We want a robot vacuum that also mops, sold under our own brand, online only, about 100,000 a year. Buyers have hard floors with rugs and a pet, and no time to sweep. It has to sweep, vacuum and mop in one pass, and wipe right up to the skirting on at least one side. It must turn between chair legs 400 mm apart, go under a sofa with 115 mm of room, cross bevelled door sills up to 18 mm and keep wet mops off rugs with 10 mm pile. It mustn't fall down stairs. Give it at least 0.25 m/s, and 2.5 hours on a charge at an average 30 W. Room for 200 ml of dust, emptied by hand, and 70 ml of water.

The dock exists already and won't change. It charges a 14.4 V pack (16.8 V, 1.5 A) through two contacts, each 14 x 8 mm, 40 mm apart and 40 mm above the floor at the robot's rear, with the homing beacon between them. Its water nozzle needs an 8 mm opening 62 mm up, 8 mm to the robot's left of centre.

Every unit goes out as a single parcel, so keep it under 4.6 kg and the pack under 100 Wh, and it has to survive an 80 cm drop in its box. Returns are what kill us. Most are hair jams and "dead on arrival", so the owner must get at the main brush, mops, bin and filter without tools, and a robot that has sat for months in a warehouse must wake up on its dock. It'll sell at around $350, so I need a factory cost near $110. How and where it's made is up to you.

---

**1. Loads behind the wish list**

Full of water and with wet pads I count on 4.3 kg, 42 N. The cases that size things are a rug (rolling drag up to a fifth of the weight, 8.4 N), a sill under the belly, two wet pads dragging, and the parcel drop, which I take as 50 g inside the packaging. Axes: x to the robot's left, y to the rear, z up from the floor.

**2. A round body, so that it can turn between chair legs**

A square-fronted body 350 mm wide sweeps √2 × 350 = 495 mm as it turns; to pass 400 mm it would shrink to 283 mm. A round one needs little more than its width. The bumper's radius is 176.5 mm and the axle is almost central (y = -1). Caster, battery and board lie in front, the roller between the wheels with the bin's nose above it, and mops, fan and tank behind. The scanner's turret tops out at 104 mm.

**3. Wiping to the skirting**

Two 130 mm pads turn 122 mm apart, so their piles mesh by 8 mm and leave no stripe. Fixed there, they stop at x = 126 and miss 50 mm beside the wall. Set out to the side, they would leave 93 mm unwiped between them. So the right drive swings 68° on a post, and its pad then passes the bumper's side by about 3 mm. A spring pulls it out, so that it yields to furniture; a crank pushes it home and stands at dead centre at both ends.

**4. Lifting wet pads without more motors**

A lift motor for each pad means two more gearboxes and drivers, which the cost aim rules out. Instead, the last gear carries a sleeve with two helical slots. Forward, the spindle's cross pin runs to the slots' end and is driven. In reverse, a U spring holds the spindle back with 19 N mm, and the pin climbs 15 mm. About 1.9 mm of that lies past the floor, for pressure, so the pads clear the floor by 13.1 mm.

**5. Keeping the nose down on rugs**

With the pads up, nothing behind the axle supports the robot. A rear caster has no room between meshing pads. Moving the axle back fails too: the swung pad passes only about 10 mm behind the tyre, even with the wheel up. A 456 g steel plate over the caster moves the mass centre forward by 0.456 × 119 / 4.1 = 13 mm. I estimate 15 mm ahead of the axle when wet; without the plate it would be under 3 mm.

**6. Hair in the main brush**

The roller is 42 mm across and 148 mm long, with V-shaped tufts and vanes. Its housing floats on two trunnions and rests by its weight, so the tufts follow the floor. A 24 mm flange at each end shields the bearing from hair, but about 5 mm of shaft lies bare at the drive end, so that needs a hair test. Two finger latches free the guard, and the roller tilts out.

**7. Wheels, sills and edges**

Each 76 mm wheel sits on a sprung arm that drops 26 mm. The bumper's underside slopes from 14.7 up to 21.3 mm, to ride onto a sill. The bumper moves 3 mm against two 2 N springs; switches trip at half travel. Four cliff sensors look down at the front and sides. A fifth sits at the rear rim, in the gap between the pads and about 10 mm clear of both. It is pressed into the deck with sealant, since no cover holds it there.

**8. What each axis needs and gets**

- Wheels: 8.4 N needed on a rug; 2 × 0.25 N m / 0.038 m = 13 N rated. Ratio 56.4, 80 rpm, 0.32 m/s; 2.1 W each from a 5 W motor. The 688 bearing next to the wheel takes 21 × 10 / 6 = 35 N from the tyre.
- Mops: 4.5 N × 43 mm × 0.8 friction = 155 N mm; rated 250 at 180 rpm, 4.7 W from a 7 W motor. A 6802 and a 684 bearing carry each sleeve.
- Roller: 3 N of drag at 21 mm = 63 N mm; rated 70 at 1,250 rpm, 9.2 W from 14 W, in bronze bushes.
- Side brush: 0.5 N at 65 mm = 33 N mm; rated 40.
- Swing: spring 124 plus pad drag 176 N mm, times the crank's 0.36 = 108 N mm; rated 160. A stud under the roof takes the pad's push off the post.

Five gearboxes use the same size of motor, and all six share pinion and second gear. That serves the cost aim.

**9. Air and water**

Dust enters the bin past a flap; air leaves through a 108 × 36 mm filter to a bought fan. The dock fills the tank through a duckbill valve. A standpipe at 80 ml vents it and spills the surplus into the left mop's trough, so no level sensor is needed. The pump drips water onto each disc, which flings it out to 14 holes.

**10. Power that survives the warehouse**

Eight 18650 cells of 3 Ah give 14.4 V × 6 Ah = 86 Wh, under the parcel limit. Cells of 2.6 Ah are cheaper and no smaller, but their 75 Wh would leave nothing for ageing. The robot ships with its main switch open. The dock feeds the controller past that switch, so a flat robot still wakes.

**11. How the pieces are made**

At 100,000 a year moulds pay for nearly everything.

- PC-ABS, injection moulded: chassis, covers, bumper, wheel housings. Drafted walls; edges where the mould's halves meet lean 4°.
- PA6-GF30, moulded: gear cases and crank, for stiff gear centres.
- Acetal and PA6, moulded: gears, lift sleeves, spindles, caster.
- ABS, moulded: roller housing, guard, ducts, discs, tank. PC for bin and sensor windows.
- TPE: tyres and vanes moulded onto their cores; bellows and rubber mounts.
- Brass pinions are hobbed, the steel weight is sawn, the caster's stem is cold headed, contacts and brake springs are stamped, the other springs are coiled from wire, gaskets are die cut.
- Bought: motors, fan, scanner, pump, pack, sensors, bearings, pins, screws, filter, mop cloth.

**12. Assembly, leads and service**

1. Build and grease the six gearboxes.
2. From below, fit wheel modules, roller housing, caster and cliff sensors.
3. Plug its lead into the rear cliff sensor, whose socket the dock receiver will cover, then fit receiver and contacts from the rear. From above, fit counterweight, side brush and mop drives, crank, swing spring, duct, fan, tank and pump.
4. Screw down the main board and plug in the leads. The leads to fan, pump, left mop and dock contacts run between bin and left wheel housing, those to the right mop and its crank on the bin's other side; hoses stay behind the axle, away from the board. Wheels, roller and swinging mop have flexible leads.
5. Close the top shell, then fit battery, bottom cover and bumper.
6. Add roller, guard, side brush, discs, bin and lid.

Mop discs pull off their magnets, and the bin lifts out under a magnetic lid. The battery lies behind two screws.

**13. Check against the brief**

- One pass: met where roller or side brush runs ahead of the pads, missed on the left, where the roller ends at x = 76 and the pad at 126. Those 50 mm need overlapping lanes or a second side brush. Swung out, the right pad also leaves 45 mm unwiped between the pads, which the next lane must cover.
- 400 mm gap: met with the right pad at home. The pads reach 186 mm from the middle of the axle, so a turn on the spot sweeps 371 mm. Swung out, the right pad reaches 211 mm and must come home first. The soft side bristles reach 30 mm past the rim.
- 115 mm height: met, 104.
- 4.6 kg: met for the bare robot on an estimate of 4.1 dry; to be weighed. If the limit is the whole parcel's, 0.5 is left for all else in the box; the client has to say which.
- 0.25 m/s: met, 0.32.
- 2.5 h at 30 W: met until the cells have lost 13%, and to be tested. 14.4 × 6 / 30 = 2.9 h when new, where 2.6 Ah cells would start at 2.5 h. But the fan alone can draw 40 W, so the controller must cap it to hold that average.
- Pack under 100 Wh: met, 86.
- 18 mm sill: to be tested. At full drop each tyre presses with only 4 N, so it may strand on its belly. Then the wheel springs must be stiffer. The rear cliff sensor's cup hangs 15 mm above the floor and the raised pads 13, and both must still cross the sill after the wheels, so the cup needs a ramp front and rear, and the pads a higher lift if they catch.
- 10 mm rugs: to be tested. The lift is 13.1 mm, so 3.1 remains if all wheels sink fully. But the caster carries little and may sink less: 2 mm of difference lowers the pads' rear edge by 2 × 169 / 116 = 3 mm. If they touch, the slots must climb higher.
- Skirting: met in reach, on the right only. The spring's moment falls to about 25 N mm at the end of the swing, so whether a dragging pad gets there is to be tested. A pad at rest would stay in, held by 176 N mm of drag; so it must already turn forward when the crank lets it go, since the floor then twists its drive outward as well: 25 + 155 = 180 N mm.
- Stairs: to be tested, forward and in reverse. Forward, the front sensors see an edge only 34 mm before the caster gets there, so from 0.32 m/s the robot must brake at 0.32² / (2 × 0.034) = 1.5 m/s² or more. Without the rear sensor only the map would protect it as it backs. The controller must back at 0.1 m/s at most and brake at 1 m/s², so that it stops in 0.1² / 2 = 0.005 m, and the rear sensor sees a square edge 167 mm before the tyres get there. An edge may also slant: at more than atan(114.5 / 162) = 35° to the robot's way the rear sensor stops it before the middle of a tyre is over, at less than atan(39 / 45) = 41° a side sensor does. The pads may splash the rear window, so the test is to be run with wet ones.
- Dust 200 ml: there is room for about 220 behind the inlet, but that much covers the filter, so suction with a full bin is to be tested; if it fails, the bin must grow. Water 70 ml: met, 80.
- Dock: met, with 14 × 8 mm contacts at x = ±20, 40 mm up, the receiver between them, and an 8 mm opening at x = 8, 62 mm up.
- No tools for main brush, mops, bin, filter: met. The side brush still needs a screwdriver.
- Waking on the dock: to be tested after storage.
- 80 cm drop: to be tested. The counterweight pulls with 0.456 × 9.81 × 50 = 224 N on two screws.
- $110: not costed; a priced parts list is needed before the moulds are ordered. Shared gears, reversing lift and missing level sensor serve it.

Three more weak spots. With the right pad swung out, a wheel that drops fully runs about 11 mm into the pad's edge and pushes it in against its spring, so the controller must bring the pad home before a sill. A stalled wheel at 0.6 N m puts 50 N on a nylon tooth, about 48 MPa, near yield when damp. Its driver's 0.65 A limit still lets that peak through, so the limit must come down or the tooth get wider. And the pads carry what the wheel springs leave them: more grip means less scrubbing.

design.py (build123d, millimetres) builds the pieces and their assembly, and ends with product, the parts list, where each made piece names the folder of its shop programs. Its other words: bodies: what moves as one, the first standing still; joins: how the copies of a body hold; joints: a tree, each at 0 in the pose drawn; stops: copies that meet at the end of a range; couples: gears, screws, belts and cables; followers: pushed along until they touch; rolls: how it runs on the floor; springs: their two ends; cables: drawn only; order: each copy with the way it comes from, and how far; show: about six seconds of the product at work; along: threaded on before the wire is fixed; bends: pressed aside as the other moves; limbs: a latch, tab or flap that bends as part of its piece; yearly: how many are made in a year; spec: the ratings, loads, sizes and flows of such a product; drives: what moves each axis. Part 1 of 4:

FILE: design.py
"""Robot vacuum and mop. The front looks toward -y, so the robot's left is +x."""

import functools
import math
from collections import namedtuple

from build123d import *


DRAFT, DEEP_DRAFT, SHUT_OFF = 1, 0.6, 4  # SHUT_OFF: the lean of an edge along which the mould's halves shut on each other
WALL = 2
THIN_BLEND, BLEND, DECK_BLEND = 0.8, 1.1, 1.5  # inside corners, half their walls
SIDES = (1, -1)  # left, right
PILOT, SCREW_HOLE, BOSS, HEAD_ROOM = 2.15, 3, 6, 5.6  # for 2.6 thread-forming screws
PRESS, LEAD_IN = 0.06, 0.3  # interference of steel in a moulded seat, and the chamfer at its mouth

# Body
BUMPER_R, REAR_R, FRONT_R, SEAM_R, FLAT_R = 176.5, 172.5, 163.6, 154.5, 138
SHOULDER_Y = (1, 5.3)  # where the front wall steps out to the rear wall
COVER_FOOT, BELLY, FLOOR, FLANGE, RIM = 3.5, 9.5, 12, 17, 19  # heights of the bottom cover
DECK, DECK_TOP, WALL_TOP, SIDE_WALL = 25, 28, 76, 3.2
ROOF, ROOF_TOP, TOP, TURRET_TOP = 79.5, 82.5, 85.5, 104
COVER_EDGE = [(-164.1, 52.5), (-146, 44), (-99, 44), (-86, 41), (-75, 37.7), (73, 37.7), (95, 44.5), (111.5, 59.5), (140, 91.5), (127.5, 107), (126.3, 120)]
COVER_SCREWS = [(70.2, -139.8), (-70.2, -139.8), (-74.5, -47), (-155.4, 38), (140.3, 26)]
SHELL_SCREWS = [(153, 22), (-153, 22), (108, 118), (-76, 144)]  # under the lid
SHELL_POSTS = [(60, -138), (-60, -138)]  # under the fascia, so screwed from below
WELL_FOOT = 35
LID_Y, LID_R, LID_MAGNETS = -28, 156, [(146, 56), (-146, 56)]
FASCIA_PEGS = [(110, -45), (-110, -45)]
CLIFF_R, CLIFF_ANGLES, CLIFF_SIZE, CLIFF_BOTTOM = 159.1, (18.3, -18.3, 75, -75), (29, 9), 15
REAR_CLIFF_R = 166  # between the pads; its socket comes up behind the water tank
CARPET_AT, CARPET_D = (-33.4, -140.3), 17.5
CARPET_NECK, CLIFF_SOCKET, CLIFF_BAFFLE = 12, (6, 2.8), (1.2, 6)  # the neck passes the sensor's plug
WEIGHT, WEIGHT_T, WEIGHT_HOLES, WEIGHT_SCREWS = (-26, 54, -145, -95), 15, (12, 3.2), [(-21, -105), (46, -136)]  # keeps the caster down with a full tank and wet pads raised
SCOOP_R, SCOOP_ANGLE = 164.5, 7  # for a finger under the lid

# Bumper
BUMPER_END, BUMPER_WALL, BUMPER_TRAVEL, BUMPER_TURN, BUMPER_SIDE_PLAY = -19.5, 2.8, 3, 0.5, 1.6
BUMPER_HEEL, BUMPER_BOTTOM = 19.8, 21.3  # strip and bumper slope up to here, and ride over a sill of 20
STRIP_R, STRIP_Z, STRIP_KNEE, STRIP_TOP = (162.7, 173.5), (14.7, 16.8), 166, 21.8  # heights
STRIP_SCREW_R, STRIP_PEG_ANGLES, STRIP_HOOK_ANGLES = 170.5, (35, -35, 64, -64), (48, -48, 81, -81)
BUMPER_SPRING_X, BUMPER_SPRING_Y, BUMPER_SPRING_Z = 36, (-168.7, -160.6), 40
FLAG_X, FLAG_Y, FLAG_Z = 129, -83.5, 58
BUMPER_SWITCH_Y, BUMPER_STOP = -82, (165.5, -13)  # the switches trip at half the travel
EYE_SIZE, EYE_Z, EYE_SCREWS = (52, 16), 56, [(29, -151), (-29, -151)]  # obstacle sensor
WALL_SENSOR_Y, WALL_SENSOR_Z = -31, 50

# Battery and boards
BATTERY_LID, BATTERY_SCREWS, BATTERY_TABS = (-70.4, 79.5, -103.7, -49), [(32.7, -99), (-32.7, -99)], (-36, 6, 44)
BATTERY_BAY, BAY_TOP, BATTERY_SIZE = (-66, 76, -91.3, -52.7), 50.5, (134, 37.5, 37.5)
BATTERY_LEAD, BATTERY_X, BATTERY_SOCKET, BATTERY_PLUG_Z = (-62.5, -72), 8, (5, 11), 42
BOARD, BOARD_Z, BOARD_T = (-46, 82, -130, -39), 58.5, 1.6
BOARD_SCREWS = [(-41, -125), (77, -125), (-41, -55), (73, -55)]
SOCKETS = {  # on the main board: x, y and turn
    "left drop": (76.5, -45.5, 90), "left wheel": (76.5, -70, 90), "left loom": (76.5, -88, 90), "speaker": (76.5, -101, 90),
    "right drop": (-41.5, -45.5, 90), "right wheel": (-41.5, -89.5, 90), "right loom": (-41.5, -109, 90),
    "fan": (61, -55, 0), "dock": (44.5, -54.5, 0), "roller": (-31.5, -55, 0), "left mop": (66, -63.5, 0), "pump": (56, -63.5, 0), "scanner": (44, -63.5, 0),
    "carpet": (-30, -119, 0), "side brush": (-19, -119, 0), "right mop": (-9, -119, 0), "swing": (3, -119, 0), "obstacle": (16.5, -119, 0), "keys": (29.5, -119, 0),
}
RADIO_PLUG, ANTENNA_AT = (41, -103), (50, -119)
KEYS_AT, KEY_PITCH, KEY_BOARD, KEY_BOARD_Z, KEY_SCREW_X = (0, -135), 22, (56, 16), 73, 23
SCANNER_AT, SCANNER_EAR_R, SCANNER_EAR_Z, TURRET_R, TURRET_LEG_R = (0, -78), 38, 72, 38, 33.4
SPEAKER_AT, SPEAKER_D = (96, -100), 28
CONTACT_X, CONTACT_Z, CONTACT_SIZE = 20, 40, (14, 8)
SWITCH_SIZE, SWITCH_FLANGE, SENSOR_SIZE, SENSOR_SOCKET_Y = (12, 6, 10), (14, 6, 1), (12, 8, 10), 2.7
GROMMET_HOLE = 11  # passes the wheel's plug

# Gears and the insides of their cases
FINE, COARSE, PINION_TEETH, PINION_SHIFT = 0.5, 0.8, 12, 0.3
PINION_THINNING, WHEEL_THINNING = 0.03, 0.09  # of the teeth, for backlash
WHEEL_FIRST_TEETH, FIRST_TEETH, SECOND_TEETH, OUTPUT_TEETH, MOP_TEETH, ROLLER_TEETH = 58, 40, 56, 30, 48, 27
PLATE, CASE_DEPTH, CASE_HEIGHT, CASE_WALL, TIP_ROOM = 2.5, 11.8, 13.5, 1.6, 0.6
LOW, MIDDLE, HIGH = (0.4, 4.8), (5.2, 8.1), (8.8, 11.2)  # the three levels of a train
GEAR_PIN, GEAR_PIN_SEAT, GEAR_PIN_Z, GEAR_BORE, HUB_ENDS = 2, 1.98, (-1.55, 12.55), 2.15, (0.5, 10.3)
BEARING_STACK, OUTPUT_HEX, OUTPUT_END, OUTPUT_CORE = (-11.5, -0.5), 6.5, -18.5, 2.4
Motor = namedtuple("Motor", "d length screw screw_pitch boss")
MOTOR_370, MOTOR_385 = Motor(24.4, 31, 3, 17, 6.4), Motor(27.7, 38, 2.5, 16, 10)
MOTOR_SHAFT, MOTOR_FLAT, PINION_WIDTH, DRIVE_SQUARE = 2, 0.25, 3, 5.1

# Wheels
AXLE, TYRE_D, TYRE_X, TREAD_BLOCKS, TREAD_DEPTH = (-1, 38), 76, (104.5, 124.5), 20, 2.5
WHEEL_OPENING = [(102, -44), (141.8, -44), (141.8, -10), (138.5, 18.5), (134.4, 18.5), (134.4, 40.8), (102, 40.8)]
ARM_X, WHEEL_RIM_R = 127.5, 32
ARM_PIVOT, ARM_HOOK, ARM_STOP, ARM_DROP = (-56, 25), (-61.5, 68.5), (-54, 69), 27
WHEEL_SPRING_X, WHEEL_ANCHOR, DROP_SWITCH_Y = 136.5, (14, 71), -38
DROP_FLAG = (44, 51.4, 89, 100)  # radii and angles about the pivot; it darkens the switch from 20 degrees of drop on
HOUSING_Z, HOUSING_WALL, HOUSING_STEP = (19.2, 79.3), 2.3, 66.3
HOUSING_PLAN = [(84.1, -70.5, 3.5), (145.1, -70.5, 7.5), (145.1, 20.8, 3.5), (136.9, 20.8, 1), (136.9, 44.3, 3.5), (99.7, 44.3, 3.5), (99.7, -26.7, 1), (84.1, -26.7, 3.5)]
HOUSING_SCREWS = [(98, -75), (150, 8), (95.5, 34)]

# Caster
CASTER_AT, CASTER_WELL_R, CASTER_TRAIL, CASTER_D, CASTER_WIDTH = (0, -127), 24.5, 10, 22, 24.6
FORK_WIDTH, FORK_R, FORK_Z, STEM_D, CASTER_COLLAR, CASTER_BOSS_TOP = 35, 23, (7, 25), 5, 33, 48  # heights

# Roller
ROLLER_AXIS, ROLLER_D, CORE_D, ROLLER_X = (-12, 21), 42, 24, (-72, 76)
GUARD, GUARD_FRAME, GUARD_MOUTH = (-82.7, 91.4, -41, 28.3), (-77.7, 81.3, -33.4, 25.6), (-74, 77.7, -27.9, 3.2)
GUARD_BOTTOM, GUARD_RAMP, GUARD_FLANGE, APRON = 4, 5.8, 10.7, (13.2, 15.2)  # heights
LATCH_X, LATCH_WIDTH, LATCH_SLOT, LATCH_ARM = (-42.7, 49.1), 22, 27.5, (29.4, 30.9)
LIP_STUDS, LIP_STUD_Y = (-46.6, 1.8, 50.3), 17
TONGUE_X, TONGUE_WIDTH, TONGUE_REACH, BARB, LATCH_PLAY, FINGER_ROOM = (-55, 60), 10, 2, 0.7, 0.2, 14.5
CHAMBER_X, CHAMBER_R, ROLLER_BOX_X = (-83, 82), 22, -85.5
FLOAT_PIVOT, FLOAT_DROP, FLOAT_RISE = (-78, 14.8), 1.4, 3.2  # degrees from where the tips touch; its weight sinks them 1 mm, until the lip lands
LEDGE_Y, LEDGE_Z = (26, 34.4), (FLOAT_PIVOT[1], FLOAT_PIVOT[1] + WALL)  # takes the latches, and lands on the bottom cover at full drop
THROAT, THROAT_TOP = (-26, 30, -14, 4), 48.5
TUFT_PITCH, TUFTS, TUFT_START, TUFT_TWIST, FIN_PITCH = 4.3, 13, 16, 7.2, 4.1

# Side brush
BRUSH_AT, BRUSH_HUB_D, BRUSH_ARM_R, BRUSH_R, BRUSH_ANGLES = (-106, -94), 24.7, 37.5, 65, (10, 130, 250)
BRUSH_HEADING = -30  # of the gearbox
MOUND_AT, MOUND_R, MOUND_HEIGHT, MOUND_NOTCH, BRUSH_ARM_Z = (-103, -90), 37, 1.8, (-93, -57.5), (4.4, 7.3)

# Mops
MOP_X, MOP_Y, PAD_D, PAD_CENTRE_D, DIMPLE_RING_D, DIMPLES, PAD_TURNS = 61, 103, 130, 30, 70, 14, (0, -4)
SLOT_END, SLOT_R = (-116.6, 100), 17.5
DISC_D, DISC_Z, SPINDLE_D, SPINDLE_Z, STEM_HEX = 116, (5, 7), 12, (5.8, 46.5), 7
SPINDLE_NECK = 0.6  # leads the spindle into its sleeve
TROUGH_R, TROUGH_CORNERS, WATER_HOLE = 50, 14, 4
BRAKE_T, BRAKE_WIDTH, BRAKE_BEND, BRAKE_BACK, BRAKE_LEG, BRAKE_FREE = 0.4, 4, 3, 7, 6.2, 5  # each leg presses with 6 N: 19 N mm of drag, twice what lifts a wet pad
BRAKE_POCKET, SEAL_SEAT = (-7.9, -3.6), (-11, -7.9)
MOP_BOX_Z, LIFT, LIFT_TURN, LIFT_PIN_Z = 31, 15, 120, 10
PRESS_TURN = 15  # the ramps run on past the floor, so the pads carry what the wheel springs leave them: 8 to 9 N when wet
CROSS_PIN_Z = MOP_BOX_Z + LIFT_PIN_Z + LIFT * PRESS_TURN / LIFT_TURN
SWING_ARM, SWING, CRANK_DISTANCE, MOP_HEADINGS = 49, 68, 17, (-5, 250)  # swung out, the pad passes the bumper's side by 3
TAIL_TURN, TAIL_LENGTH, TAIL_Y, TAIL_TOP = -16, 28, (-5.3, -2.5), 7
SWING_PEG, SWING_ANCHOR, SWING_SPRING_Z = (14, -23), (-158, 32), 50
CRANK_POSTS, CRANK_SHELF = [(-70, 24), (-93, 27.5)], 45.5
NOZZLES, LIFT_SENSORS = [(88, 69), (-96.3, 131.2)], [(99.5, 127.5), (-38, 137)]  # the right nozzle is over the trough with the mop in or out

BIN, BIN_NOSE, BIN_Z, NOSE_FLOOR = (-62, 76, 15, 63), (-34, 66, -24), (DECK_TOP, 78.5), 57
FILTER_SIZE, FILTER_AT, FILTER_DEPTH, FILTER_FLANGE, GASKET = (108, 36), (7, 55), 12, 1.7, 3
LID_GASKET, LID_SQUEEZE, LID_BRIM, BIN_LATCH_Y, BIN_LATCH_LENGTH, BIN_HOOK_WIDTH = 1.5, 0.5, 0.7, 39, 18, 12
FAN_AT, FAN_D, FAN_Z, FAN_TURN, OUTLET, OUTLET_Z = (0, 108), 64, (47, 71), 30, (-31, -9), (50, 68)
DUCT_Y, HOOD_BACK, DUCT_TOP, FAN_SCREWS = 66.3, 73.5, 45, [(34, 87), (-34, 87)]
TANK_PLAN, TANK_R, TANK_Z, TANK_HOSE, REFILL = [(-22, 143), (12, 143), (32, 127), (90, 127)], 162, (DECK_TOP, 77), (66, 69), (8, 62)
OVERFLOW, FULL_LEVEL = (50, 137), 74.5  # 80 ml; the surplus runs into the left mop's trough
PUMP_AT, PUMP_D, HOSE_D = (130, 58), 20, 4


# ---------------------------------------------------------------- sketches and features
def polar(r, angle, about=(0, 0)):
    return about[0] + r * math.cos(math.radians(angle)), about[1] + r * math.sin(math.radians(angle))


def bearing_of(a, b):
    return math.degrees(math.atan2(b[1] - a[1], b[0] - a[0]))


def meet(a, ra, b, rb, side):
    """The point that lies ra from a and rb from b."""
    d = math.dist(a, b)
    return polar(ra, bearing_of(a, b) + side * math.degrees(math.acos((ra**2 + d**2 - rb**2) / (2 * ra * d))), a)


def chord(r, across):
    return math.sqrt(r * r - across * across)


def disc(d, *spots):
    with BuildSketch() as sketch:
        with Locations(*(spots or [(0, 0)])):
            Circle(d / 2)
    return sketch.sketch


def ring(outer, inner, *spots):
    return disc(outer, *spots) - disc(inner, *spots)


def flatted(d, flat):
    """The section of a D shaft; the flat looks along x."""
    return disc(d) & oblong(-d, d / 2 - flat, -d, d)


def hexagon(across_flats):
    with BuildSketch() as sketch:
        RegularPolygon(across_flats / 2, 6, major_radius=False)
    return sketch.sketch


def tab(width, depth, *spots, r=0):
    """Rectangles about their centres; a spot is a point or a location."""
    with BuildSketch() as sketch:
        with Locations(*(spots or [(0, 0)])):
            if r:
                RectangleRounded(width, depth, r)
            else:
                Rectangle(width, depth)
    return sketch.sketch


def tight(size, *spots):
    """The seat for a unit of that size which is pressed in."""
    return tab(size[0] - PRESS, size[1] - PRESS, *spots)


def loose(size, *spots):
    """The seat for a unit of that size which is set in with sealant, or held by a screw."""
    return tab(size[0] + 0.1, size[1] + 0.1, *spots)


def oblong(x0, x1, y0, y1, r=0, grow=0):
    return tab(abs(x1 - x0) + 2 * grow, abs(y1 - y0) + 2 * grow, ((x0 + x1) / 2, (y0 + y1) / 2), r=r)


def outline(points):
    """A polygon; a third number rounds that corner."""
    with BuildSketch() as sketch:
        Polygon(*[p[:2] for p in points], align=None)
        for x, y, r in (p for p in points if len(p) == 3):
            fillet(sketch.vertices().sort_by_distance((x, y, 0))[0], r)
    face = sketch.face()
    return Sketch([face if face.normal_at().Z > 0 else -face])


def belt(circles, grow=0):
    """The outline of a belt round circles (centre, radius)."""
    circles = [(c, r + grow) for c, r in circles]
    touching = [max(circles, key=lambda k: k[1] + Vector(k[0]).dot(Vector(polar(1, a / 2)))) for a in range(720)]
    hull = [k for k, before in zip(touching, touching[-1:] + touching) if k != before]
    ways = [bearing_of(a, b) - math.degrees(math.acos((ra - rb) / math.dist(a, b))) for (a, ra), (b, rb) in zip(hull, hull[1:] + hull[:1])]
    with BuildSketch() as sketch:
        with BuildLine():
            for k, (centre, r) in enumerate(hull):
                following, following_r = hull[(k + 1) % len(hull)]
                CenterArc(centre, r, ways[k - 1], (ways[k] - ways[k - 1]) % 360)
                Line(polar(r, ways[k], centre), polar(following_r, ways[k], following))
        make_face()
    return sketch.sketch


def sector(inner, outer, start, end):
    with BuildSketch() as sketch:
        with BuildLine():
            for r in (inner, outer):
                CenterArc((0, 0), r, start, end - start)
            for angle in (start, end):
                Line(polar(inner, angle), polar(outer, angle))
        make_face()
    face = sketch.face()
    return Sketch([face if face.normal_at().Z > 0 else -face])


def grown(sketch, by):
    return Sketch([Face(face.outer_wire().offset_2d(by, kind=Kind.INTERSECTION)) for face in sketch.faces()])


def around(sketch, count, start=0):
    return Sketch([face for k in range(count) for face in (Rot(Z=start + 360 * k / count) * sketch).faces()])


def level(piece, z):
    """Its flat faces at that height."""
    return piece.faces().filter_by(Plane.XY).filter_by_position(Axis.Z, z - 0.01, z + 0.01)


def roots(piece, z):
    """The edges round all that stands free on its faces at that height."""
    return [edge for face in level(piece, z) for wire in face.inner_wires() for edge in wire.edges()]


def border(faces):
    """The edges round a patch of faces."""
    return [edge for face in faces for edge in face.edges() if sum(edge in other.edges() for other in faces) == 1]


def prism(sketch, start, end, lean=DRAFT, on=Plane.XY, r=0):
    """The sketch extruded from start to end, its sides drafted by lean toward the end, whose edges r rounds."""
    solids = []
    for face in sketch.faces():
        with BuildPart() as block:
            extrude(Pos(Z=start) * face, amount=abs(end - start), dir=(0, 0, end - start))
            if lean:
                sides = [f for f in block.faces() if abs(f.normal_at().Z) < 0.5]
                draft(sides, Plane((0, 0, start), z_dir=(0, 0, end - start)), lean)
            if r:
                fillet(level(block, end).edges(), r)
        solids += (on.location * block.part).solids()
    return Part(solids)


def turned(profile, *spots):
    """Solids of revolution about upright axes; the profile is (radius, height[, corner radius])."""
    with BuildPart() as body:
        revolve(Plane.XZ * outline(profile), Axis.Z)
    return Part([Pos(*spot) * body.solid() for spot in spots or [(0, 0)]])


def pad(*sizes, **options):
    add(prism(*sizes, **options))


def pocket(*sizes, **options):
    add(prism(*sizes, **options), mode=Mode.SUBTRACT)


def holes(d, spots, start, end, on=Plane.XY):
    pocket(disc(d, *spots), start, end, 0, on)


def pilots(spots, mouth, end):
    pocket(disc(PILOT, *spots), mouth, end, DEEP_DRAFT)


def seats(d, spots, mouth, floor):
    """Upright holes with a lead-in at the mouth."""
    inward = math.copysign(LEAD_IN, floor - mouth)
    add(turned([(0, mouth), (d / 2 + LEAD_IN, mouth), (d / 2, mouth + inward), (d / 2, floor), (0, floor)], *spots), mode=Mode.SUBTRACT)


def journal(d, root, end):
    """An upright shaft on the axis with a lead-in at its end."""
    back = math.copysign(LEAD_IN, root - end)
    add(turned([(0, root), (d / 2, root), (d / 2, end + back), (d / 2 - LEAD_IN, end), (0, end)]))


ALONG_X = Plane.YZ  # sketch in (y, z), extrude along x
ALONG_Y = Plane.XZ  # sketch in (x, z), extrude along -y


# ---------------------------------------------------------------- gear trains
def centres(module, teeth, other=PINION_TEETH):
    return module * ((teeth + other) / 2 + PINION_SHIFT * (other == PINION_TEETH))


def tip_r(module, teeth):
    return module * (teeth / 2 + 1)


def teeth_of(module, teeth):
    """Involute teeth of 20 degrees, the first on the x axis."""
    shift, pressure = PINION_SHIFT * (teeth == PINION_TEETH), math.radians(20)
    pitch = module * teeth / 2
    base, root, tip = pitch * math.cos(pressure), pitch - module * (1.25 - shift), pitch + module * (1 + shift)
    involute = lambda angle: math.tan(angle) - angle
    thickness = module * (math.pi / 2 + 2 * shift * math.tan(pressure)) - (PINION_THINNING if shift else WHEEL_THINNING)
    half = lambda r: math.degrees(thickness / 2 / pitch + involute(pressure) - involute(math.acos(min(base / r, 1))))
    radii = (root, (max(root, base) + tip) / 2, tip)
    edges = []
    for k in range(teeth):
        middle = 360 * k / teeth
        rising, falling = ([polar(r, middle + way * half(r)) for r in radii] for way in (-1, 1))
        edges += [Edge.make_three_point_arc(*rising), Edge.make_line(rising[2], falling[2]), Edge.make_three_point_arc(*falling[::-1])]
        edges.append(Edge.make_line(falling[0], polar(root, middle + 360 / teeth - half(root))))
    return Sketch([Face(Wire(edges))])


Stage = namedtuple("Stage", "name at module teeth drives_with")
Train = namedtuple("Train", "name frame stages screws motor motor_on_shell")


def spur_train(name, frame, teeth, second, first_teeth, first, motor, screws, on_shell):
    """Output, two compound gears and the motor's pinion, in the plane of their plate."""
    stages = [Stage("", (0, 0), COARSE, teeth, None), Stage("second gear", second, FINE, SECOND_TEETH, PINION_TEETH)]
    stages += [Stage("first gear", first, FINE, first_teeth, PINION_TEETH), Stage("rotor", motor, FINE, PINION_TEETH, PINION_TEETH)]
    return Train(name, frame, stages, screws, MOTOR_370, on_shell)


def in_line(heading, teeth, first_teeth):
    second = polar(centres(COARSE, teeth), heading)
    first = polar(centres(FINE, SECOND_TEETH), heading, second)
    return second, first_teeth, first, polar(centres(FINE, first_teeth), heading, first)


def wheel_train(side):
    frame = Plane((side * ARM_X, *AXLE), x_dir=(0, side, 0), z_dir=(side, 0, 0)).location
    screws = [(side * u, v) for u, v in ((-6, 17.7), (-45, -10), (-44, 23))]
    return spur_train(("left", "right")[side < 0] + " wheel", frame, OUTPUT_TEETH, *in_line(90 + side * 80, OUTPUT_TEETH, WHEEL_FIRST_TEETH), screws, False)


def mop_train(side):
    frame = Location((side * MOP_X, MOP_Y, MOP_BOX_Z), (0, 0, MOP_HEADINGS[side < 0]))
    second, motor = (centres(COARSE, MOP_TEETH), 0), (31, -12)
    first = meet(second, centres(FINE, SECOND_TEETH), motor, centres(FINE, FIRST_TEETH), -1)
    return spur_train(("left", "right")[side < 0] + " mop", frame, MOP_TEETH, second, FIRST_TEETH, first, motor, [(-18, 15), (4.5, -23), (45, -17)], True)


def roller_train():
    frame = Plane((ROLLER_BOX_X, *ROLLER_AXIS), x_dir=(0, -1, 0), z_dir=(-1, 0, 0)).location
    idler, motor = polar(centres(COARSE, ROLLER_TEETH, ROLLER_TEETH), 95), (-8, 37.5)
    second = meet(idler, centres(COARSE, ROLLER_TEETH), motor, centres(FINE, SECOND_TEETH), 1)
    stages = [Stage("", (0, 0), COARSE, ROLLER_TEETH, None), Stage("idler", idler, COARSE, ROLLER_TEETH, ROLLER_TEETH)]
    stages += [Stage("second gear", second, FINE, SECOND_TEETH, PINION_TEETH), Stage("rotor", motor, FINE, PINION_TEETH, PINION_TEETH)]
    return Train("roller", frame, stages, [(10.3, 11.2), (-15.5, 4.5), (-24.5, 41.5)], MOTOR_385, False)


WHEEL_TRAINS, MOP_TRAINS = [wheel_train(side) for side in SIDES], [mop_train(side) for side in SIDES]
BRUSH_TRAIN = spur_train("side brush", Location((*BRUSH_AT, DECK_TOP + PLATE), (0, 0, BRUSH_HEADING)), OUTPUT_TEETH, *in_line(0, OUTPUT_TEETH, FIRST_TEETH), [(5.7, -15.2), (35, 14.5)], True)
ROLLER_TRAIN = roller_train()
TRAINS = [*WHEEL_TRAINS, *MOP_TRAINS, BRUSH_TRAIN, ROLLER_TRAIN]
BRUSH_EARS = [(-15.3, 10.2), (41, -18.5)]
SWING_PIVOT, TAIL_HEADING = polar(SWING_ARM, MOP_HEADINGS[1], (-MOP_X, MOP_Y)), MOP_HEADINGS[1] + TAIL_TURN
CRANK_AT, CRANK_R = polar(CRANK_DISTANCE, TAIL_HEADING + SWING / 2, SWING_PIVOT), CRANK_DISTANCE * math.sin(math.radians(SWING / 2))
CRANK_TURN = 180 + SWING  # the long way round, where it needs 0.36 of the arm's moment at most
TAIL_PLACE = Pos(SWING_ARM, 0) * Rot(Z=TAIL_TURN)


def world(train, spot, z=0):
    return tuple((train.frame * Pos(*spot, z)).position)


def gear_place(train, k):
    """Where gear k stands, turned so that its teeth fall into the gaps of the gear that it drives."""
    turn = 0
    for driven, driver in zip(train.stages[:k], train.stages[1:]):
        line = bearing_of(driven.at, driver.at)
        turn = line + 180 + ((line - turn) * driven.teeth + 180) / driver.drives_with
    return train.frame * Pos(*train.stages[k].at) * Rot(Z=turn)


def motor_screws(train):
    motor, neighbour = train.stages[3].at, train.stages[1 if train is ROLLER_TRAIN else 2].at
    return [polar(train.motor.screw_pitch / 2, bearing_of(motor, neighbour) + turn, motor) for turn in (90, -90)]


def gear_pins(train):
    return [stage.at for stage in train.stages[1:3]]


def case_circles(train):
    """The circles that the outside of a gear case wraps."""
    circles = [(s.at, tip_r(s.module, s.teeth) + TIP_ROOM + CASE_WALL) for s in train.stages[:3]]
    circles.append((train.stages[3].at, train.motor.d / 2 + CASE_WALL))
    return circles + [(spot, 4.6 if train.motor_on_shell else 3.2) for spot in train.screws]


def on_arm(spot):
    """A place (y, z) in the plane of the left wheel arm."""
    return spot[0] - AXLE[0], spot[1] - AXLE[1]


# ---------------------------------------------------------------- gears
def make_pinion():
    with BuildPart() as pinion:
        extrude(teeth_of(FINE, PINION_TEETH), amount=PINION_WIDTH)
        pocket(flatted(MOTOR_SHAFT, MOTOR_FLAT), 0, PINION_WIDTH, 0)
    return pinion.part


def first_gear(teeth):
    with BuildPart() as gear:
        pad(teeth_of(FINE, teeth), *HIGH, 0)
        pad(teeth_of(FINE, PINION_TEETH), HIGH[0], LOW[1] + 0.2, 0)
        pad(disc(4.4), LOW[1] + 0.2, HUB_ENDS[0])
        pocket(disc(4.6), HIGH[1], HUB_ENDS[1], 0)
        holes(GEAR_BORE, [(0, 0)], *HUB_ENDS)
    return gear.part


def make_wheel_first_gear():
    return first_gear(WHEEL_FIRST_TEETH)


def make_first_gear():
    return first_gear(FIRST_TEETH)


def make_second_gear():
    with BuildPart() as gear:
        pad(teeth_of(FINE, SECOND_TEETH), *MIDDLE, 0)
        pad(teeth_of(COARSE, PINION_TEETH), MIDDLE[0], HUB_ENDS[0], 0)
        pad(disc(3.9), MIDDLE[1], HUB_ENDS[1], 0)
        holes(GEAR_BORE, [(0, 0)], *HUB_ENDS)
    return gear.part


def cored_wheel(teeth, hub):
    """A rim of coarse teeth on a thin web."""
    pad(teeth_of(COARSE, teeth), *LOW, 0)
    pocket(ring(COARSE * teeth - 6, hub), LOW[1], LOW[0] + 2.2, 3)


def make_output_gear():
    """Runs in two 688 bearings and ends in a hexagon for a wheel or the side brush."""
    with BuildPart() as gear:
        pad(teeth_of(COARSE, OUTPUT_TEETH), *LOW, 0)
        pocket(ring(COARSE * OUTPUT_TEETH - 6, 10), LOW[0], LOW[1] - 2.2, 5)  # cored from the side of the ejectors
        pad(disc(10), LOW[0], BEARING_STACK[1], 5)
        journal(8 + PRESS, BEARING_STACK[1], BEARING_STACK[0])
        pocket(around(sector(3.8, 4.6, 10, 62), 5), *BEARING_STACK, DEEP_DRAFT)  # leaves five crush ribs
        pad(hexagon(OUTPUT_HEX), BEARING_STACK[0], OUTPUT_END, DEEP_DRAFT)
        pilots([(0, 0)], OUTPUT_END, -9)
        pocket(disc(OUTPUT_CORE), LOW[1], -9, DEEP_DRAFT)
    return gear.part


IDLER_TOP = LOW[1] - 0.4  # the second gear's wheel passes over it


def make_idler_gear():
    with BuildPart() as gear:
        cored_wheel(ROLLER_TEETH, 6)
        split(bisect_by=Plane.XY.offset(IDLER_TOP), keep=Keep.BOTTOM)
        holes(GEAR_BORE, [(0, 0)], *LOW)
    return gear.part


def make_roller_gear():
    """Its hub runs in a bronze bush and takes the roller's square end."""
    with BuildPart() as gear:
        cored_wheel(ROLLER_TEETH, 9.9)
        journal(9.9, LOW[0], -4.5)
        pad(disc(4), LOW[1], 10, DEEP_DRAFT)
        pocket(tab(DRIVE_SQUARE + 0.55, DRIVE_SQUARE + 0.55), -4.5, 2.5, DEEP_DRAFT)  # with the play that lets the roller tilt out
    return gear.part


SLEEVE_Z, SLEEVE_R, RAMP_PLAY = (LOW[1], 30.5), (6.1, 8.55), 2.6
CAP_FOOT = MIDDLE[1] + 0.6  # over the second gear's teeth
RAMP_END = math.degrees(math.asin(1.5 / (SLEEVE_R[0] + 0.1)))


def sleeve_cone(r, way):
    """The sleeve's drafted wall at its foot and top."""
    return [(r, SLEEVE_Z[0]), (r + way * (SLEEVE_Z[1] - SLEEVE_Z[0]) * math.tan(math.radians(DEEP_DRAFT)), SLEEVE_Z[1])]


def ramp_span(foot):
    """The slot seen from above, with its ends drafted."""
    with BuildPart() as span:
        pad(sector(5.2, 9.3, -RAMP_END, LIFT_TURN + RAMP_END - 1.3), foot, 40, 0)
        draft(span.faces().filter_by(GeomType.PLANE).filter_by(Plane.XY, reverse=True), Plane.XY.offset(LIFT_PIN_Z), -DEEP_DRAFT)
    return span.part


def ramp_room(play):
    """All that lies above the two helical ramps at that height over the cross pin's track."""
    slope, sweep = LIFT / LIFT_TURN, 190
    foot = LIFT_PIN_Z + play - slope * (RAMP_END + 5)
    with BuildPart() as room:
        band = sector(5, 9.5, -RAMP_END - 5 - sweep, -RAMP_END - 5).face()
        add(Solid.extrude_linear_with_rotation(Pos(Z=foot) * band, (0, 0, foot), (0, 0, slope * (sweep + 30)), sweep + 30))
        add(ramp_span(0), mode=Mode.INTERSECT)
        add(ramp_span(foot + slope * (sweep - 5)))
    return Part([Rot(Z=turn) * room.solid() for turn in (0, 180)])


@functools.cache
def make_left_mop_gear():
    """The last gear of a mop drive is the lower half of the lift sleeve."""
    with BuildPart() as gear:
        pad(teeth_of(COARSE, MOP_TEETH), *LOW, 0)
        add(turned([(7.5, LOW[0]), (16.25, LOW[0]), (16.25, 3.3, THIN_BLEND), (8.55, 3.3), (8.55, 3), (7.5, 3)]), mode=Mode.SUBTRACT)
        journal(15 + PRESS, LOW[0], -2)
        add(turned([(0, SLEEVE_Z[0]), *sleeve_cone(SLEEVE_R[1], -1), (0, SLEEVE_Z[1])]))
        fillet(roots(gear, SLEEVE_Z[0]), THIN_BLEND)
        add(turned([(0, -2), (SLEEVE_R[0] + 0.1, -2), *sleeve_cone(SLEEVE_R[0], 1), (0, SLEEVE_Z[1])]), mode=Mode.SUBTRACT)
        add(ramp_room(-RAMP_PLAY), mode=Mode.SUBTRACT)
    return gear.part


@functools.cache
def make_left_lift_cap():
    """The upper half of the lift sleeve: its ramps close the two helical slots."""
    with BuildPart() as cap:
        add(turned([*sleeve_cone(SLEEVE_R[0] + 0.45, -1), *sleeve_cone(SLEEVE_R[1] + 0.5, -1)[::-1]]))
        add(ramp_room(RAMP_PLAY), mode=Mode.INTERSECT)
        top = SLEEVE_Z[1] + 1.5
        add(turned([*sleeve_cone(SLEEVE_R[1], -1), (0, SLEEVE_Z[1]), (0, top), (9.45, top), (9.8, SLEEVE_Z[0])]))
        split(bisect_by=Plane.XY.offset(CAP_FOOT))
        pad(disc(5.4), top, top + 0.5, 0)
        journal(4 + PRESS / 2, top + 0.5, top + 4.5)
    return cap.part


def mirrored(piece, about=Plane.YZ):
    with BuildPart() as other:
        add(piece)
        mirror(about=about, mode=Mode.REPLACE)
    return other.part


def make_right_mop_gear():
    return mirrored(make_left_mop_gear(), Plane.XZ)


def make_right_lift_cap():
    return mirrored(make_left_lift_cap(), Plane.XZ)


# ---------------------------------------------------------------- gear cases
def motor_seat(train, start, end):
    holes(train.motor.boss + 0.1, [train.stages[3].at], start, end)
    holes(train.motor.screw + 0.3, motor_screws(train), start, end)


def pin_bosses(train):
    """In a shell. With the plate's blind seats they shut the gear pins in."""
    pad(disc(3.9, *gear_pins(train)), CASE_DEPTH + 0.5, HUB_ENDS[1] + 0.3, 0)
    seats(GEAR_PIN, gear_pins(train), HUB_ENDS[1] + 0.3, GEAR_PIN_Z[1])


def plate_fittings(train):
    thrust = HUB_ENDS[0] - 0.2
    pad(disc(3.9, *gear_pins(train)), 0, thrust, 0)
    seats(GEAR_PIN_SEAT, gear_pins(train), thrust, GEAR_PIN_Z[0])
    if train.motor_on_shell:
        pad(disc(5.4, *train.screws), 0, CASE_DEPTH, DEEP_DRAFT)
        pilots(train.screws, CASE_DEPTH, -1)
    else:
        holes(SCREW_HOLE, train.screws, -PLATE, 0)
        motor_seat(train, -PLATE, 0)


def output_bearing_boss():
    """Two 688 bearings, one from each side, against a shoulder between them."""
    end, middle, seat = BEARING_STACK[0] - 0.5, sum(BEARING_STACK) / 2, (16 - PRESS) / 2
    pad(disc(20), -PLATE, end, DEEP_DRAFT)
    half = [(7, 0.5), (seat, 0.5), (seat, 5.1), (seat + LEAD_IN, 6), (0, 6)]
    add(turned([(r, middle + z) for r, z in half] + [(r, middle - z) for r, z in half[::-1]]), mode=Mode.SUBTRACT)


def arm_circles():
    return case_circles(WHEEL_TRAINS[0]) + [(on_arm(ARM_PIVOT), 4)]


@functools.cache
def make_left_arm_plate():
    pivot, hook, stop = on_arm(ARM_PIVOT), on_arm(ARM_HOOK), on_arm(ARM_STOP)
    with BuildPart() as plate:
        lug = belt([(WHEEL_TRAINS[0].stages[3].at, 10), (stop, 3.5), (hook, 4)])
        flag = Pos(*pivot) * sector(*DROP_FLAG)
        pad(belt(arm_circles()) + lug + flag, -PLATE, 0, 0)
        output_bearing_boss()
        fillet(roots(plate, -PLATE), BLEND)
        plate_fittings(WHEEL_TRAINS[0])
        holes(6.2, motor_screws(WHEEL_TRAINS[0]), 0, CASE_HEIGHT - CASE_DEPTH - PLATE)
        pad(disc(7.9, pivot), -PLATE, -40.6, DEEP_DRAFT)
        holes(4.15, [pivot], -40.6, 0)
        pocket(disc(4.15, pivot), -38, 0, -DEEP_DRAFT)  # the pin bears at the far end, and in the shell
        pad(disc(4.6, hook), 0, 14, DEEP_DRAFT)
        pad(disc(4, stop), 0, 4, DEEP_DRAFT)
    return plate.part


def arm_back(inset):
    """The arm is thickest over its first gear and thins toward the axle."""
    high = CASE_HEIGHT - inset
    with BuildSketch() as side:
        with BuildLine():
            Polyline((20, high - 8), (20, -1), (-70, -1), (-70, high - 2), (-58, high), (-19, high))
            TangentArc((-19, high), (20, high - 8), tangent=(1, 0))
        make_face()
        if inset:
            fillet(side.vertices().sort_by_distance((-58, high, 0))[0], 30)
    return prism(side.sketch, -40, 40, 0, ALONG_Y)


@functools.cache
def make_left_arm_shell():
    train, pivot = WHEEL_TRAINS[0], on_arm(ARM_PIVOT)
    with BuildPart() as room:
        pad(belt(arm_circles(), -CASE_WALL), 0, CASE_HEIGHT, DEEP_DRAFT)
        add(arm_back(CASE_HEIGHT - CASE_DEPTH), mode=Mode.INTERSECT)
        fillet(border([face for face in room.faces() if face.normal_at().Z > 0.5]), THIN_BLEND)
        pocket(disc(6, *train.screws) + disc(7.6, pivot), 0, CASE_HEIGHT, -DEEP_DRAFT)
    with BuildPart() as shell:
        pad(belt(arm_circles()), 0, CASE_HEIGHT + 1, DEEP_DRAFT)
        add(arm_back(0), mode=Mode.INTERSECT)
        add(room.part, mode=Mode.SUBTRACT)
        pad(disc(6.6, pivot), CASE_HEIGHT, 14.8)
        holes(4.15, [pivot], 0, 15)
        pocket(disc(4.15, pivot), 12.2, 0, -DEEP_DRAFT)
        pin_bosses(train)
        pilots(train.screws, 0, 9.8)
    return shell.part


def make_right_arm_plate():
    return mirrored(make_left_arm_plate())


def make_right_arm_shell():
    return mirrored(make_left_arm_shell())


def motor_shell(train):
    """A shell that carries its motor and is screwed to its plate's posts."""
    pad(belt(case_circles(train)), 0, CASE_HEIGHT, DEEP_DRAFT, r=CASE_WALL - 0.2)
    pocket(belt(case_circles(train), -CASE_WALL), 0, CASE_DEPTH, DEEP_DRAFT, r=THIN_BLEND)
    holes(5.3, train.screws, CASE_DEPTH - THIN_BLEND, CASE_DEPTH)  # seats of the plate's posts
    pin_bosses(train)
    holes(SCREW_HOLE, train.screws, CASE_DEPTH, CASE_HEIGHT)
    motor_seat(train, CASE_DEPTH, CASE_HEIGHT)


def make_side_brush_plate():
    with BuildPart() as plate:
        pad(belt(case_circles(BRUSH_TRAIN) + [(ear, 4) for ear in BRUSH_EARS]), -PLATE, 0, 0)
        output_bearing_boss()
        plate_fittings(BRUSH_TRAIN)
        holes(SCREW_HOLE, BRUSH_EARS, -PLATE, 0)
    return plate.part


def make_side_brush_shell():
    with BuildPart() as shell:
        motor_shell(BRUSH_TRAIN)
    return shell.part


def make_mop_plate():
    """Carries the lower bearing, the brake spring and the seal, the pivot's tube, and the tail that the crank pushes."""
    pivot = (SWING_ARM, 0)
    with BuildPart() as plate:
        tail = TAIL_PLACE * oblong(0, TAIL_LENGTH, *TAIL_Y)
        pad(belt(case_circles(MOP_TRAINS[0]) + [(pivot, 5.5)]) + tail, -PLATE, 0, 0)
        pad(disc(27.6), 0, 3, 0)
        fillet(roots(plate, 0), BLEND)
        pad(disc(26.4), -PLATE, BRAKE_POCKET[1], 0)
        pad(disc(23), BRAKE_POCKET[1], SEAL_SEAT[0], DEEP_DRAFT)
        fillet(roots(plate, BRAKE_POCKET[1]), BLEND)
        seats(24 - PRESS, [(0, 0)], 3, -2)
        holes(21, [(0, 0)], -2.4, -2)
        holes(SPINDLE_D + 0.8, [(0, 0)], BRAKE_POCKET[1], -2)
        pocket(disc(18.2) & oblong(-10, 10, -BRAKE_BACK - BRAKE_T - 0.2, 10), *BRAKE_POCKET, DEEP_DRAFT)  # its flat keeps the spring from turning
        seats(19, [(0, 0)], *SEAL_SEAT)
        plate_fittings(MOP_TRAINS[0])
        pad(tail, 0, TAIL_TOP, DEEP_DRAFT)
        pad(disc(10.8, pivot), 0, 9.5, DEEP_DRAFT)
        pocket(disc(7.25, pivot), -PLATE, 9.5, DEEP_DRAFT)
    return plate.part


def make_brake_spring():
    """A U that pinches the spindle: it holds the spindle back while the sleeve turns, and so keeps the mop up."""
    inner = SPINDLE_D / 2
    outer = inner + BRAKE_T
    half = [(outer, -BRAKE_BACK - BRAKE_T, BRAKE_BEND + BRAKE_T), (outer, BRAKE_LEG), (inner, BRAKE_LEG), (inner, -BRAKE_BACK, BRAKE_BEND)]
    with BuildPart() as brake:
        pad(outline([(way * x, *rest) for way in SIDES for x, *rest in half[::way]]), 0, BRAKE_WIDTH, 0)
    return brake.part


def make_mop_shell():
    """The stud on its tower slides under the roof, which takes the pad's push off the pivot."""
    seat, skid = SLEEVE_Z[1] + 2, ROOF - MOP_BOX_Z - 0.15
    with BuildPart() as shell:
        motor_shell(MOP_TRAINS[0])
        add(turned([(0, CASE_DEPTH), (12.5, CASE_DEPTH), (12.1, seat + 2.2, 2), (6.3, seat + 2.2, THIN_BLEND), (6.2, seat + 6), (2, seat + 6, THIN_BLEND), (1.8, skid, 0.8), (0, skid)]))
        fillet([edge for edge in roots(shell, CASE_HEIGHT) if edge.radius > 10], THIN_BLEND)
        pad(disc(4, SWING_PEG), CASE_HEIGHT, CASE_HEIGHT + 13, DEEP_DRAFT)
        add(turned([(0, CASE_DEPTH), (10.8, CASE_DEPTH), (10.4, seat + 0.3, THIN_BLEND), (4.5 - PRESS / 2, seat + 0.3), (4.5 - PRESS / 2, seat + 4), (3.3, seat + 4), (3.3, seat + 4.4), (0, seat + 4.4)]), mode=Mode.SUBTRACT)
    return shell.part


def make_roller_gear_plate():
    with BuildPart() as plate:
        pad(belt(case_circles(ROLLER_TRAIN)), -PLATE, 0, 0)
        pad(disc(15.4), -PLATE, -4.9, 0)
        seats(13 - PRESS, [(0, 0)], 0, -4)
        holes(10.6, [(0, 0)], -4.9, -4)
        plate_fittings(ROLLER_TRAIN)
    return plate.part


def make_roller_gear_shell():
    train = ROLLER_TRAIN
    tied = belt([(train.screws[1], 3), (polar(6, 223, train.screws[1]), 3)])  # this boss stands off the wall
    with BuildSketch() as room:
        add(belt(case_circles(train), -CASE_WALL) - disc(6, *train.screws[::2]) - tied)
        for way in (-1, 1):
            offset(amount=way * BLEND)
    with BuildPart() as shell:
        pad(belt(case_circles(train)), 0, CASE_HEIGHT, DEEP_DRAFT, r=CASE_WALL - 0.2)
        pocket(room.sketch, 0, CASE_DEPTH, DEEP_DRAFT, r=THIN_BLEND)
        idler, second = gear_pins(train)
        pad(disc(7.6), CASE_DEPTH, LOW[1] + 0.3)
        fillet(roots(shell, CASE_DEPTH), THIN_BLEND)
        pad(disc(6.4, idler) - disc(2 * tip_r(FINE, SECOND_TEETH) + 6, second), CASE_DEPTH, IDLER_TOP + 0.3)
        pocket(disc(4.15), LOW[1], CASE_DEPTH, DEEP_DRAFT)
        pin_bosses(train)
        pilots(train.screws, 0, CASE_DEPTH)
    return shell.part


# ---------------------------------------------------------------- wheels
WHEEL_Z = (TYRE_X[0] - ARM_X, TYRE_X[1] - ARM_X)
WHEEL_MIDDLE, WHEEL_WEB = sum(WHEEL_Z) / 2, (-20.5, -18.5)
RIM_CROWN = [(WHEEL_RIM_R - 0.2, WHEEL_Z[0]), (WHEEL_RIM_R, WHEEL_MIDDLE), (WHEEL_RIM_R - 0.2, WHEEL_Z[1])]


def make_wheel_hub():
    inner = WHEEL_RIM_R - 2.4
    with BuildPart() as hub:
        add(turned([(0, WHEEL_WEB[0]), (inner, WHEEL_WEB[0], BLEND), (inner + 0.3, WHEEL_Z[0]), *RIM_CROWN, (inner + 0.4, WHEEL_Z[1]), (inner, WHEEL_WEB[1]), (0, WHEEL_WEB[1])]))
        pad(ring(24.6, 21.2), WHEEL_WEB[1], -8)  # labyrinth against hair
        pad(disc(10.7), WHEEL_WEB[1], BEARING_STACK[0])
        fillet(level(hub, WHEEL_WEB[1]).edges(), BLEND)
        pad(around(oblong(11.5, inner + 0.8, -0.7, 0.7), 6), WHEEL_WEB[1], WHEEL_MIDDLE - 1)
        pocket(hexagon(OUTPUT_HEX + 0.1), BEARING_STACK[0], WHEEL_WEB[1], DEEP_DRAFT)
        holes(SCREW_HOLE, [(0, 0)], *WHEEL_WEB)
    return hub.part


def make_tyre():
    """Two staggered rows of blocks."""
    root, pitch = TYRE_D / 2 - TREAD_DEPTH, 360 / TREAD_BLOCKS
    with BuildPart() as tyre:
        add(turned([*RIM_CROWN, (root - 0.2, WHEEL_Z[1]), (root, WHEEL_MIDDLE), (root - 0.2, WHEEL_Z[0])]))
        block = sector(root - 1, TYRE_D / 2, -0.3 * pitch, 0.3 * pitch)
        for row, side in enumerate(WHEEL_Z):
            pad(around(block, TREAD_BLOCKS, row * pitch / 2), WHEEL_MIDDLE, side, DEEP_DRAFT)
    return tyre.part


def housing_body():
    """The wheel housing is lower over the motor's tail."""
    with BuildPart() as body:
        pad(outline(HOUSING_PLAN), *HOUSING_Z, DEEP_DRAFT, r=HOUSING_WALL)
        pocket(oblong(70, 100.8, -80, -20), HOUSING_Z[1], HOUSING_STEP, DRAFT, r=BLEND)
    return body.part


def housing_room(corners):
    """The inside of those corners of the wheel housing's plan."""
    inside = grown(outline([corner[:2] for corner in corners]), -HOUSING_WALL)
    with BuildSketch() as room:
        add(inside)
        for x, y, r in corners:
            fillet(room.vertices().sort_by_distance((x, y, 0))[0], r + HOUSING_WALL if r < HOUSING_WALL else max(r - HOUSING_WALL, WALL))
    return room.sketch


WHEEL_LEAD, DROP_SWITCH, ANCHOR_PIN_X = (93.4, -38), (ARM_X - PLATE / 2, DROP_SWITCH_Y), 128.5


def housing_pins(side, way):
    """The holes for the pivot pin and the spring's anchor pin that open that way; 1 is outboard."""
    middle = side * sum(TYRE_X) / 2
    pins = prism(disc(4 - PRESS / 2, ARM_PIVOT), middle + side * way * 22, middle + side * way * 55, 0, ALONG_X)
    return pins + prism(disc(3 - PRESS / 2, WHEEL_ANCHOR), side * ANCHOR_PIN_X, side * 170, 0, ALONG_X) if way > 0 else pins

@functools.cache
def make_left_wheel_housing():
    (bottom, top), ceiling = HOUSING_Z, HOUSING_Z[1] - HOUSING_WALL
    dropped = polar(math.dist(ARM_PIVOT, ARM_STOP), bearing_of(ARM_PIVOT, ARM_STOP) - ARM_DROP, ARM_PIVOT)
    ear_y, ear_z = (a + b for a, b in zip(AXLE, WHEEL_TRAINS[0].screws[0]))
    with BuildPart() as housing:
        add(housing_body())
        pad(disc(9, *HOUSING_SCREWS) + tab(8, 9, (146, 8), (99, 34)) + tab(9, 8, (98, -71)), bottom, bottom + WALL, 0)
        (_, front, r), *outboard, back, _, _ = HOUSING_PLAN
        pocket(housing_room(HOUSING_PLAN), bottom, HOUSING_STEP - HOUSING_WALL, DEEP_DRAFT, r=BLEND)
        pocket(housing_room([(back[0], front, r), *outboard, back]), bottom, ceiling, DEEP_DRAFT, r=BLEND)
        holes(SCREW_HOLE, HOUSING_SCREWS, bottom, bottom + WALL)
        pad(oblong(ARM_X + 0.7, ARM_X + 3.7, dropped[0] + 1.85, dropped[0] + 12), ceiling, dropped[1] - 0.7, DEEP_DRAFT)  # stop at full drop
        pad(oblong(ARM_X + 0.7, ARM_X + 4.7, ear_y - 0.2, ear_y + 2.8), ceiling, ear_z + 3.22, DEEP_DRAFT)  # stop under the robot's weight
        pad(tab(4, 11, (ANCHOR_PIN_X + 1, WHEEL_ANCHOR[0])), ceiling, WHEEL_ANCHOR[1] - 4, DEEP_DRAFT)  # with the wall, it carries the anchor pin
        pocket(tight(SWITCH_SIZE, DROP_SWITCH), ceiling, top, 0)
        pocket(loose(SWITCH_FLANGE, DROP_SWITCH), top - SWITCH_FLANGE[2], top, 0)
        pocket(oblong(98, ARM_X - 8.3, DROP_SWITCH_Y - 2, DROP_SWITCH_Y + 2), top - 1.3, top, 0)  # for the switch's lead
        holes(GROMMET_HOLE, [WHEEL_LEAD], HOUSING_STEP - HOUSING_WALL, HOUSING_STEP)
        holes(GROMMET_HOLE + 3.1, [WHEEL_LEAD], HOUSING_STEP, HOUSING_STEP + WALL)  # seats of the grommet's flange and barb
        holes(GROMMET_HOLE + 1.5, [WHEEL_LEAD], HOUSING_STEP - HOUSING_WALL - WALL, HOUSING_STEP - HOUSING_WALL)
        add([housing_pins(1, way) for way in SIDES], mode=Mode.SUBTRACT)
    return housing.part


def make_right_wheel_housing():
    return mirrored(make_left_wheel_housing())


# ---------------------------------------------------------------- caster
def fork_body(inset):
    """The fork's nose is crowned, and slopes up toward the front."""
    with BuildPart() as body:
        plan = disc(2 * (FORK_R - inset)) & oblong(-FORK_WIDTH / 2, FORK_WIDTH / 2, -30, 16.5, grow=-inset)
        pad(plan, FORK_Z[1], FORK_Z[0] + inset, DEEP_DRAFT)
        nose = Plane((0, -5, FORK_Z[0] + 28), x_dir=(1, 0, 0), z_dir=(0, math.cos(math.radians(28)), -math.sin(math.radians(28))))
        add(prism(disc(2 * (25 - inset)), -50, 60, 0, nose), mode=Mode.INTERSECT)
    return body.part


def make_caster_fork():
    half = CASTER_WIDTH / 2 + 1.2
    with BuildSketch() as gap:
        add((disc(48, (0, 21)) & oblong(-half, half, -10, 12)) + oblong(-half, half, 11, 30))
        fillet(gap.vertices().group_by(Axis.Y)[0], 1.5)
    with BuildPart() as hollow:
        add(fork_body(1.8) & prism(disc(60) - disc(52, (0, 21)), FORK_Z[1], 0, DEEP_DRAFT))
        fillet([edge for edge in hollow.edges() if edge not in level(hollow, FORK_Z[1]).edges()], THIN_BLEND)
    with BuildPart() as fork:
        add(fork_body(0))
        pad(disc(9.5), FORK_Z[1], CASTER_COLLAR)
        fillet(roots(fork, FORK_Z[1]), BLEND)
        pocket(gap.sketch, FORK_Z[0], FORK_Z[1] - WALL, DEEP_DRAFT, r=BLEND)
        add(hollow.part, mode=Mode.SUBTRACT)
        extrude(level(hollow, FORK_Z[1])[0], amount=BLEND, mode=Mode.SUBTRACT)
        lips = [(1.7, FORK_Z[0] - 1), (1.28, CASTER_D / 2 - 1.3), (1.28, CASTER_D / 2 - 0.8), (1.5, CASTER_D / 2 - 0.3), (1.5, CASTER_D / 2 + 1.5)]
        pocket(outline([(CASTER_TRAIL + way * y, z) for way in SIDES for y, z in lips[::way]]), -15.2, 15.2, 0, ALONG_X)  # the axle snaps in
        seats(STEM_D - PRESS, [(0, 0)], CASTER_COLLAR, FORK_Z[1])
    return fork.part


def make_caster_roller():
    half, r = CASTER_WIDTH / 2, CASTER_D / 2
    with BuildPart() as roller:
        with BuildSketch(Plane.XZ):
            with BuildLine():
                Polyline((r - 3, half), (1.69, half), (1.58, 2), (1.58, -2), (1.69, -half), (r - 3, -half))
                ThreePointArc((r - 3, -half), (r, 0), (r - 3, half))
            make_face()
        revolve()
        for way in SIDES:
            add(turned([(3.3, way * half), (6.5, way * half), (6.3, way), (3.6, way)]), mode=Mode.SUBTRACT)
    return roller.part


STEM_PROFILE = [(0, 25.5), (2.2, 25.5), (2.5, 26), (2.5, CASTER_COLLAR), (3.9, CASTER_COLLAR), (3.9, CASTER_COLLAR + 1.6), (2.5, CASTER_COLLAR + 1.6), (2.5, 51), (2.2, 51.5), (0, 51.5)]
STEM_GROOVE, STEM_GROOVE_D = (CASTER_BOSS_TOP + 0.2, CASTER_BOSS_TOP + 0.95), 4  # for a DIN 6799 clip of size 4


def make_caster_stem():
    with BuildPart() as stem:
        add(turned(STEM_PROFILE))
        pocket(ring(6, STEM_GROOVE_D), *STEM_GROOVE, 0)
    return stem.part


# ---------------------------------------------------------------- side brush
BRISTLE_SECTION, BRUSH_ARM_WIDTH, BRUSH_TIP_Z = (3.6, 1.6), 5.5, sum(BRUSH_ARM_Z) / 2
BRISTLE_LINE = [(-5, 0), (2, 0), (BRUSH_R - BRUSH_ARM_R, BRISTLE_SECTION[1] / 2 - BRUSH_TIP_Z)]


BRUSH_CAP_Z = BRUSH_ARM_Z[1] - 0.2


def brush_arm_root():
    return oblong(6.2, 8.4, -3.9, 3.9) + oblong(8, 14, -BRUSH_ARM_WIDTH / 2, BRUSH_ARM_WIDTH / 2)


def make_side_brush_hub():
    r, seat, neck = BRUSH_HUB_D / 2, DECK_TOP + PLATE + WHEEL_WEB[1], DECK_TOP + PLATE + BEARING_STACK[0]
    floor, top = BRUSH_ARM_Z[0], BRUSH_CAP_Z
    with BuildPart() as hub:
        with BuildSketch(Plane.XZ):
            with BuildLine():
                Polyline((2.8, 1.4), (2.65, seat - WALL), (1.5, seat - WALL), (1.5, neck), (5.1, neck), (5.3, top), (r - 0.1, top), (r, floor - 1))
                TangentArc((2.8, 1.4), (r, floor - 1), tangent=(1, 0.05))
            make_face()
        revolve()
        pocket(Rot(Z=BRUSH_HEADING - BRUSH_ANGLES[0]) * hexagon(OUTPUT_HEX + 0.1), neck, seat, DEEP_DRAFT)
        pocket(around(sector(5.6, r - 1.7, 42, 78), 3), top, floor, 2)
        pocket(around(brush_arm_root(), 3), floor, top, -DEEP_DRAFT)
    return hub.part


def make_side_brush_cap():
    """Welded on the hub, it clamps the feet of the arms."""
    with BuildPart() as cap:
        add(turned([(5.35, 0), (BRUSH_HUB_D / 2 - 0.15, 0), (BRUSH_HUB_D / 2 - 0.2, 1.5), (6.7, 1.5), (6.65, 3.5), (5.3, 3.5)]))
    return cap.part


def make_side_brush_arm():
    """Its T foot lies in the hub; its tip, at the origin, is moulded round a bundle of bristles."""
    half = BRUSH_ARM_WIDTH / 2
    plan = brush_arm_root() + outline([(13, -half), (BRUSH_ARM_R, -half + 0.2), (BRUSH_ARM_R, half - 0.2), (13, half)])
    with BuildPart() as arm:
        pad(Pos(X=-BRUSH_ARM_R) * plan, *(z - BRUSH_TIP_Z for z in BRUSH_ARM_Z), 0)
        pocket(tab(*BRISTLE_SECTION), -5, 0, 0, ALONG_X)
    return arm.part


def make_bristles():
    width, thick = BRISTLE_SECTION
    with BuildPart() as bundle:
        pad(outline([(x, z + way * thick / 2) for way in SIDES for x, z in BRISTLE_LINE[::way]]), -width / 2, width / 2, 0, ALONG_Y)
    return bundle.part


def make_felt_washer():
    with BuildPart() as washer:
        extrude(ring(19, 10.2), amount=2)
    return washer.part


# ---------------------------------------------------------------- mops
STEM_TOP, PILE_TOP, BUTTON_Z, HOOK_SHEET = 21, 3.5, 2.5, 0.5
WATER_SPOTS = [polar(TROUGH_R - WATER_HOLE / 2 - 0.2, 360 * k / TROUGH_CORNERS) for k in range(TROUGH_CORNERS)]


MAGNET_Z = STEM_TOP + 1  # on a shoulder, so that the disc can't pull it out


def magnet_shaft():
    """Takes the magnet and its back iron; the cross pin shuts both in."""
    r = 3 - PRESS / 2
    return turned([(0, MAGNET_Z), (r, MAGNET_Z), (r, MAGNET_Z + 2.7), (3.1, MAGNET_Z + 3.3), (3.4, SPINDLE_Z[1]), (0, SPINDLE_Z[1])])


def make_mop_spindle():
    bottom, top = SPINDLE_Z
    with BuildPart() as spindle:
        add(turned([(0, bottom), (SPINDLE_D / 2 - 0.7, bottom), (SPINDLE_D / 2, bottom + 1.2), (SPINDLE_D / 2, top - 2), (SPINDLE_D / 2 - SPINDLE_NECK, top - 1.7), (SPINDLE_D / 2 - SPINDLE_NECK, top), (0, top)]))
        pocket(hexagon(STEM_HEX + 0.2), bottom, STEM_TOP, DEEP_DRAFT)
        pocket(hexagon(STEM_HEX + 1.3), bottom, bottom + 2.5, 14)  # takes the stem's point at any angle, and turns it home
        holes(4.4, [(0, 0)], STEM_TOP, MAGNET_Z)
        add(magnet_shaft(), mode=Mode.SUBTRACT)
        holes(3 - PRESS, [(0, CROSS_PIN_Z)], -7, 7, ALONG_X)
    return spindle.part
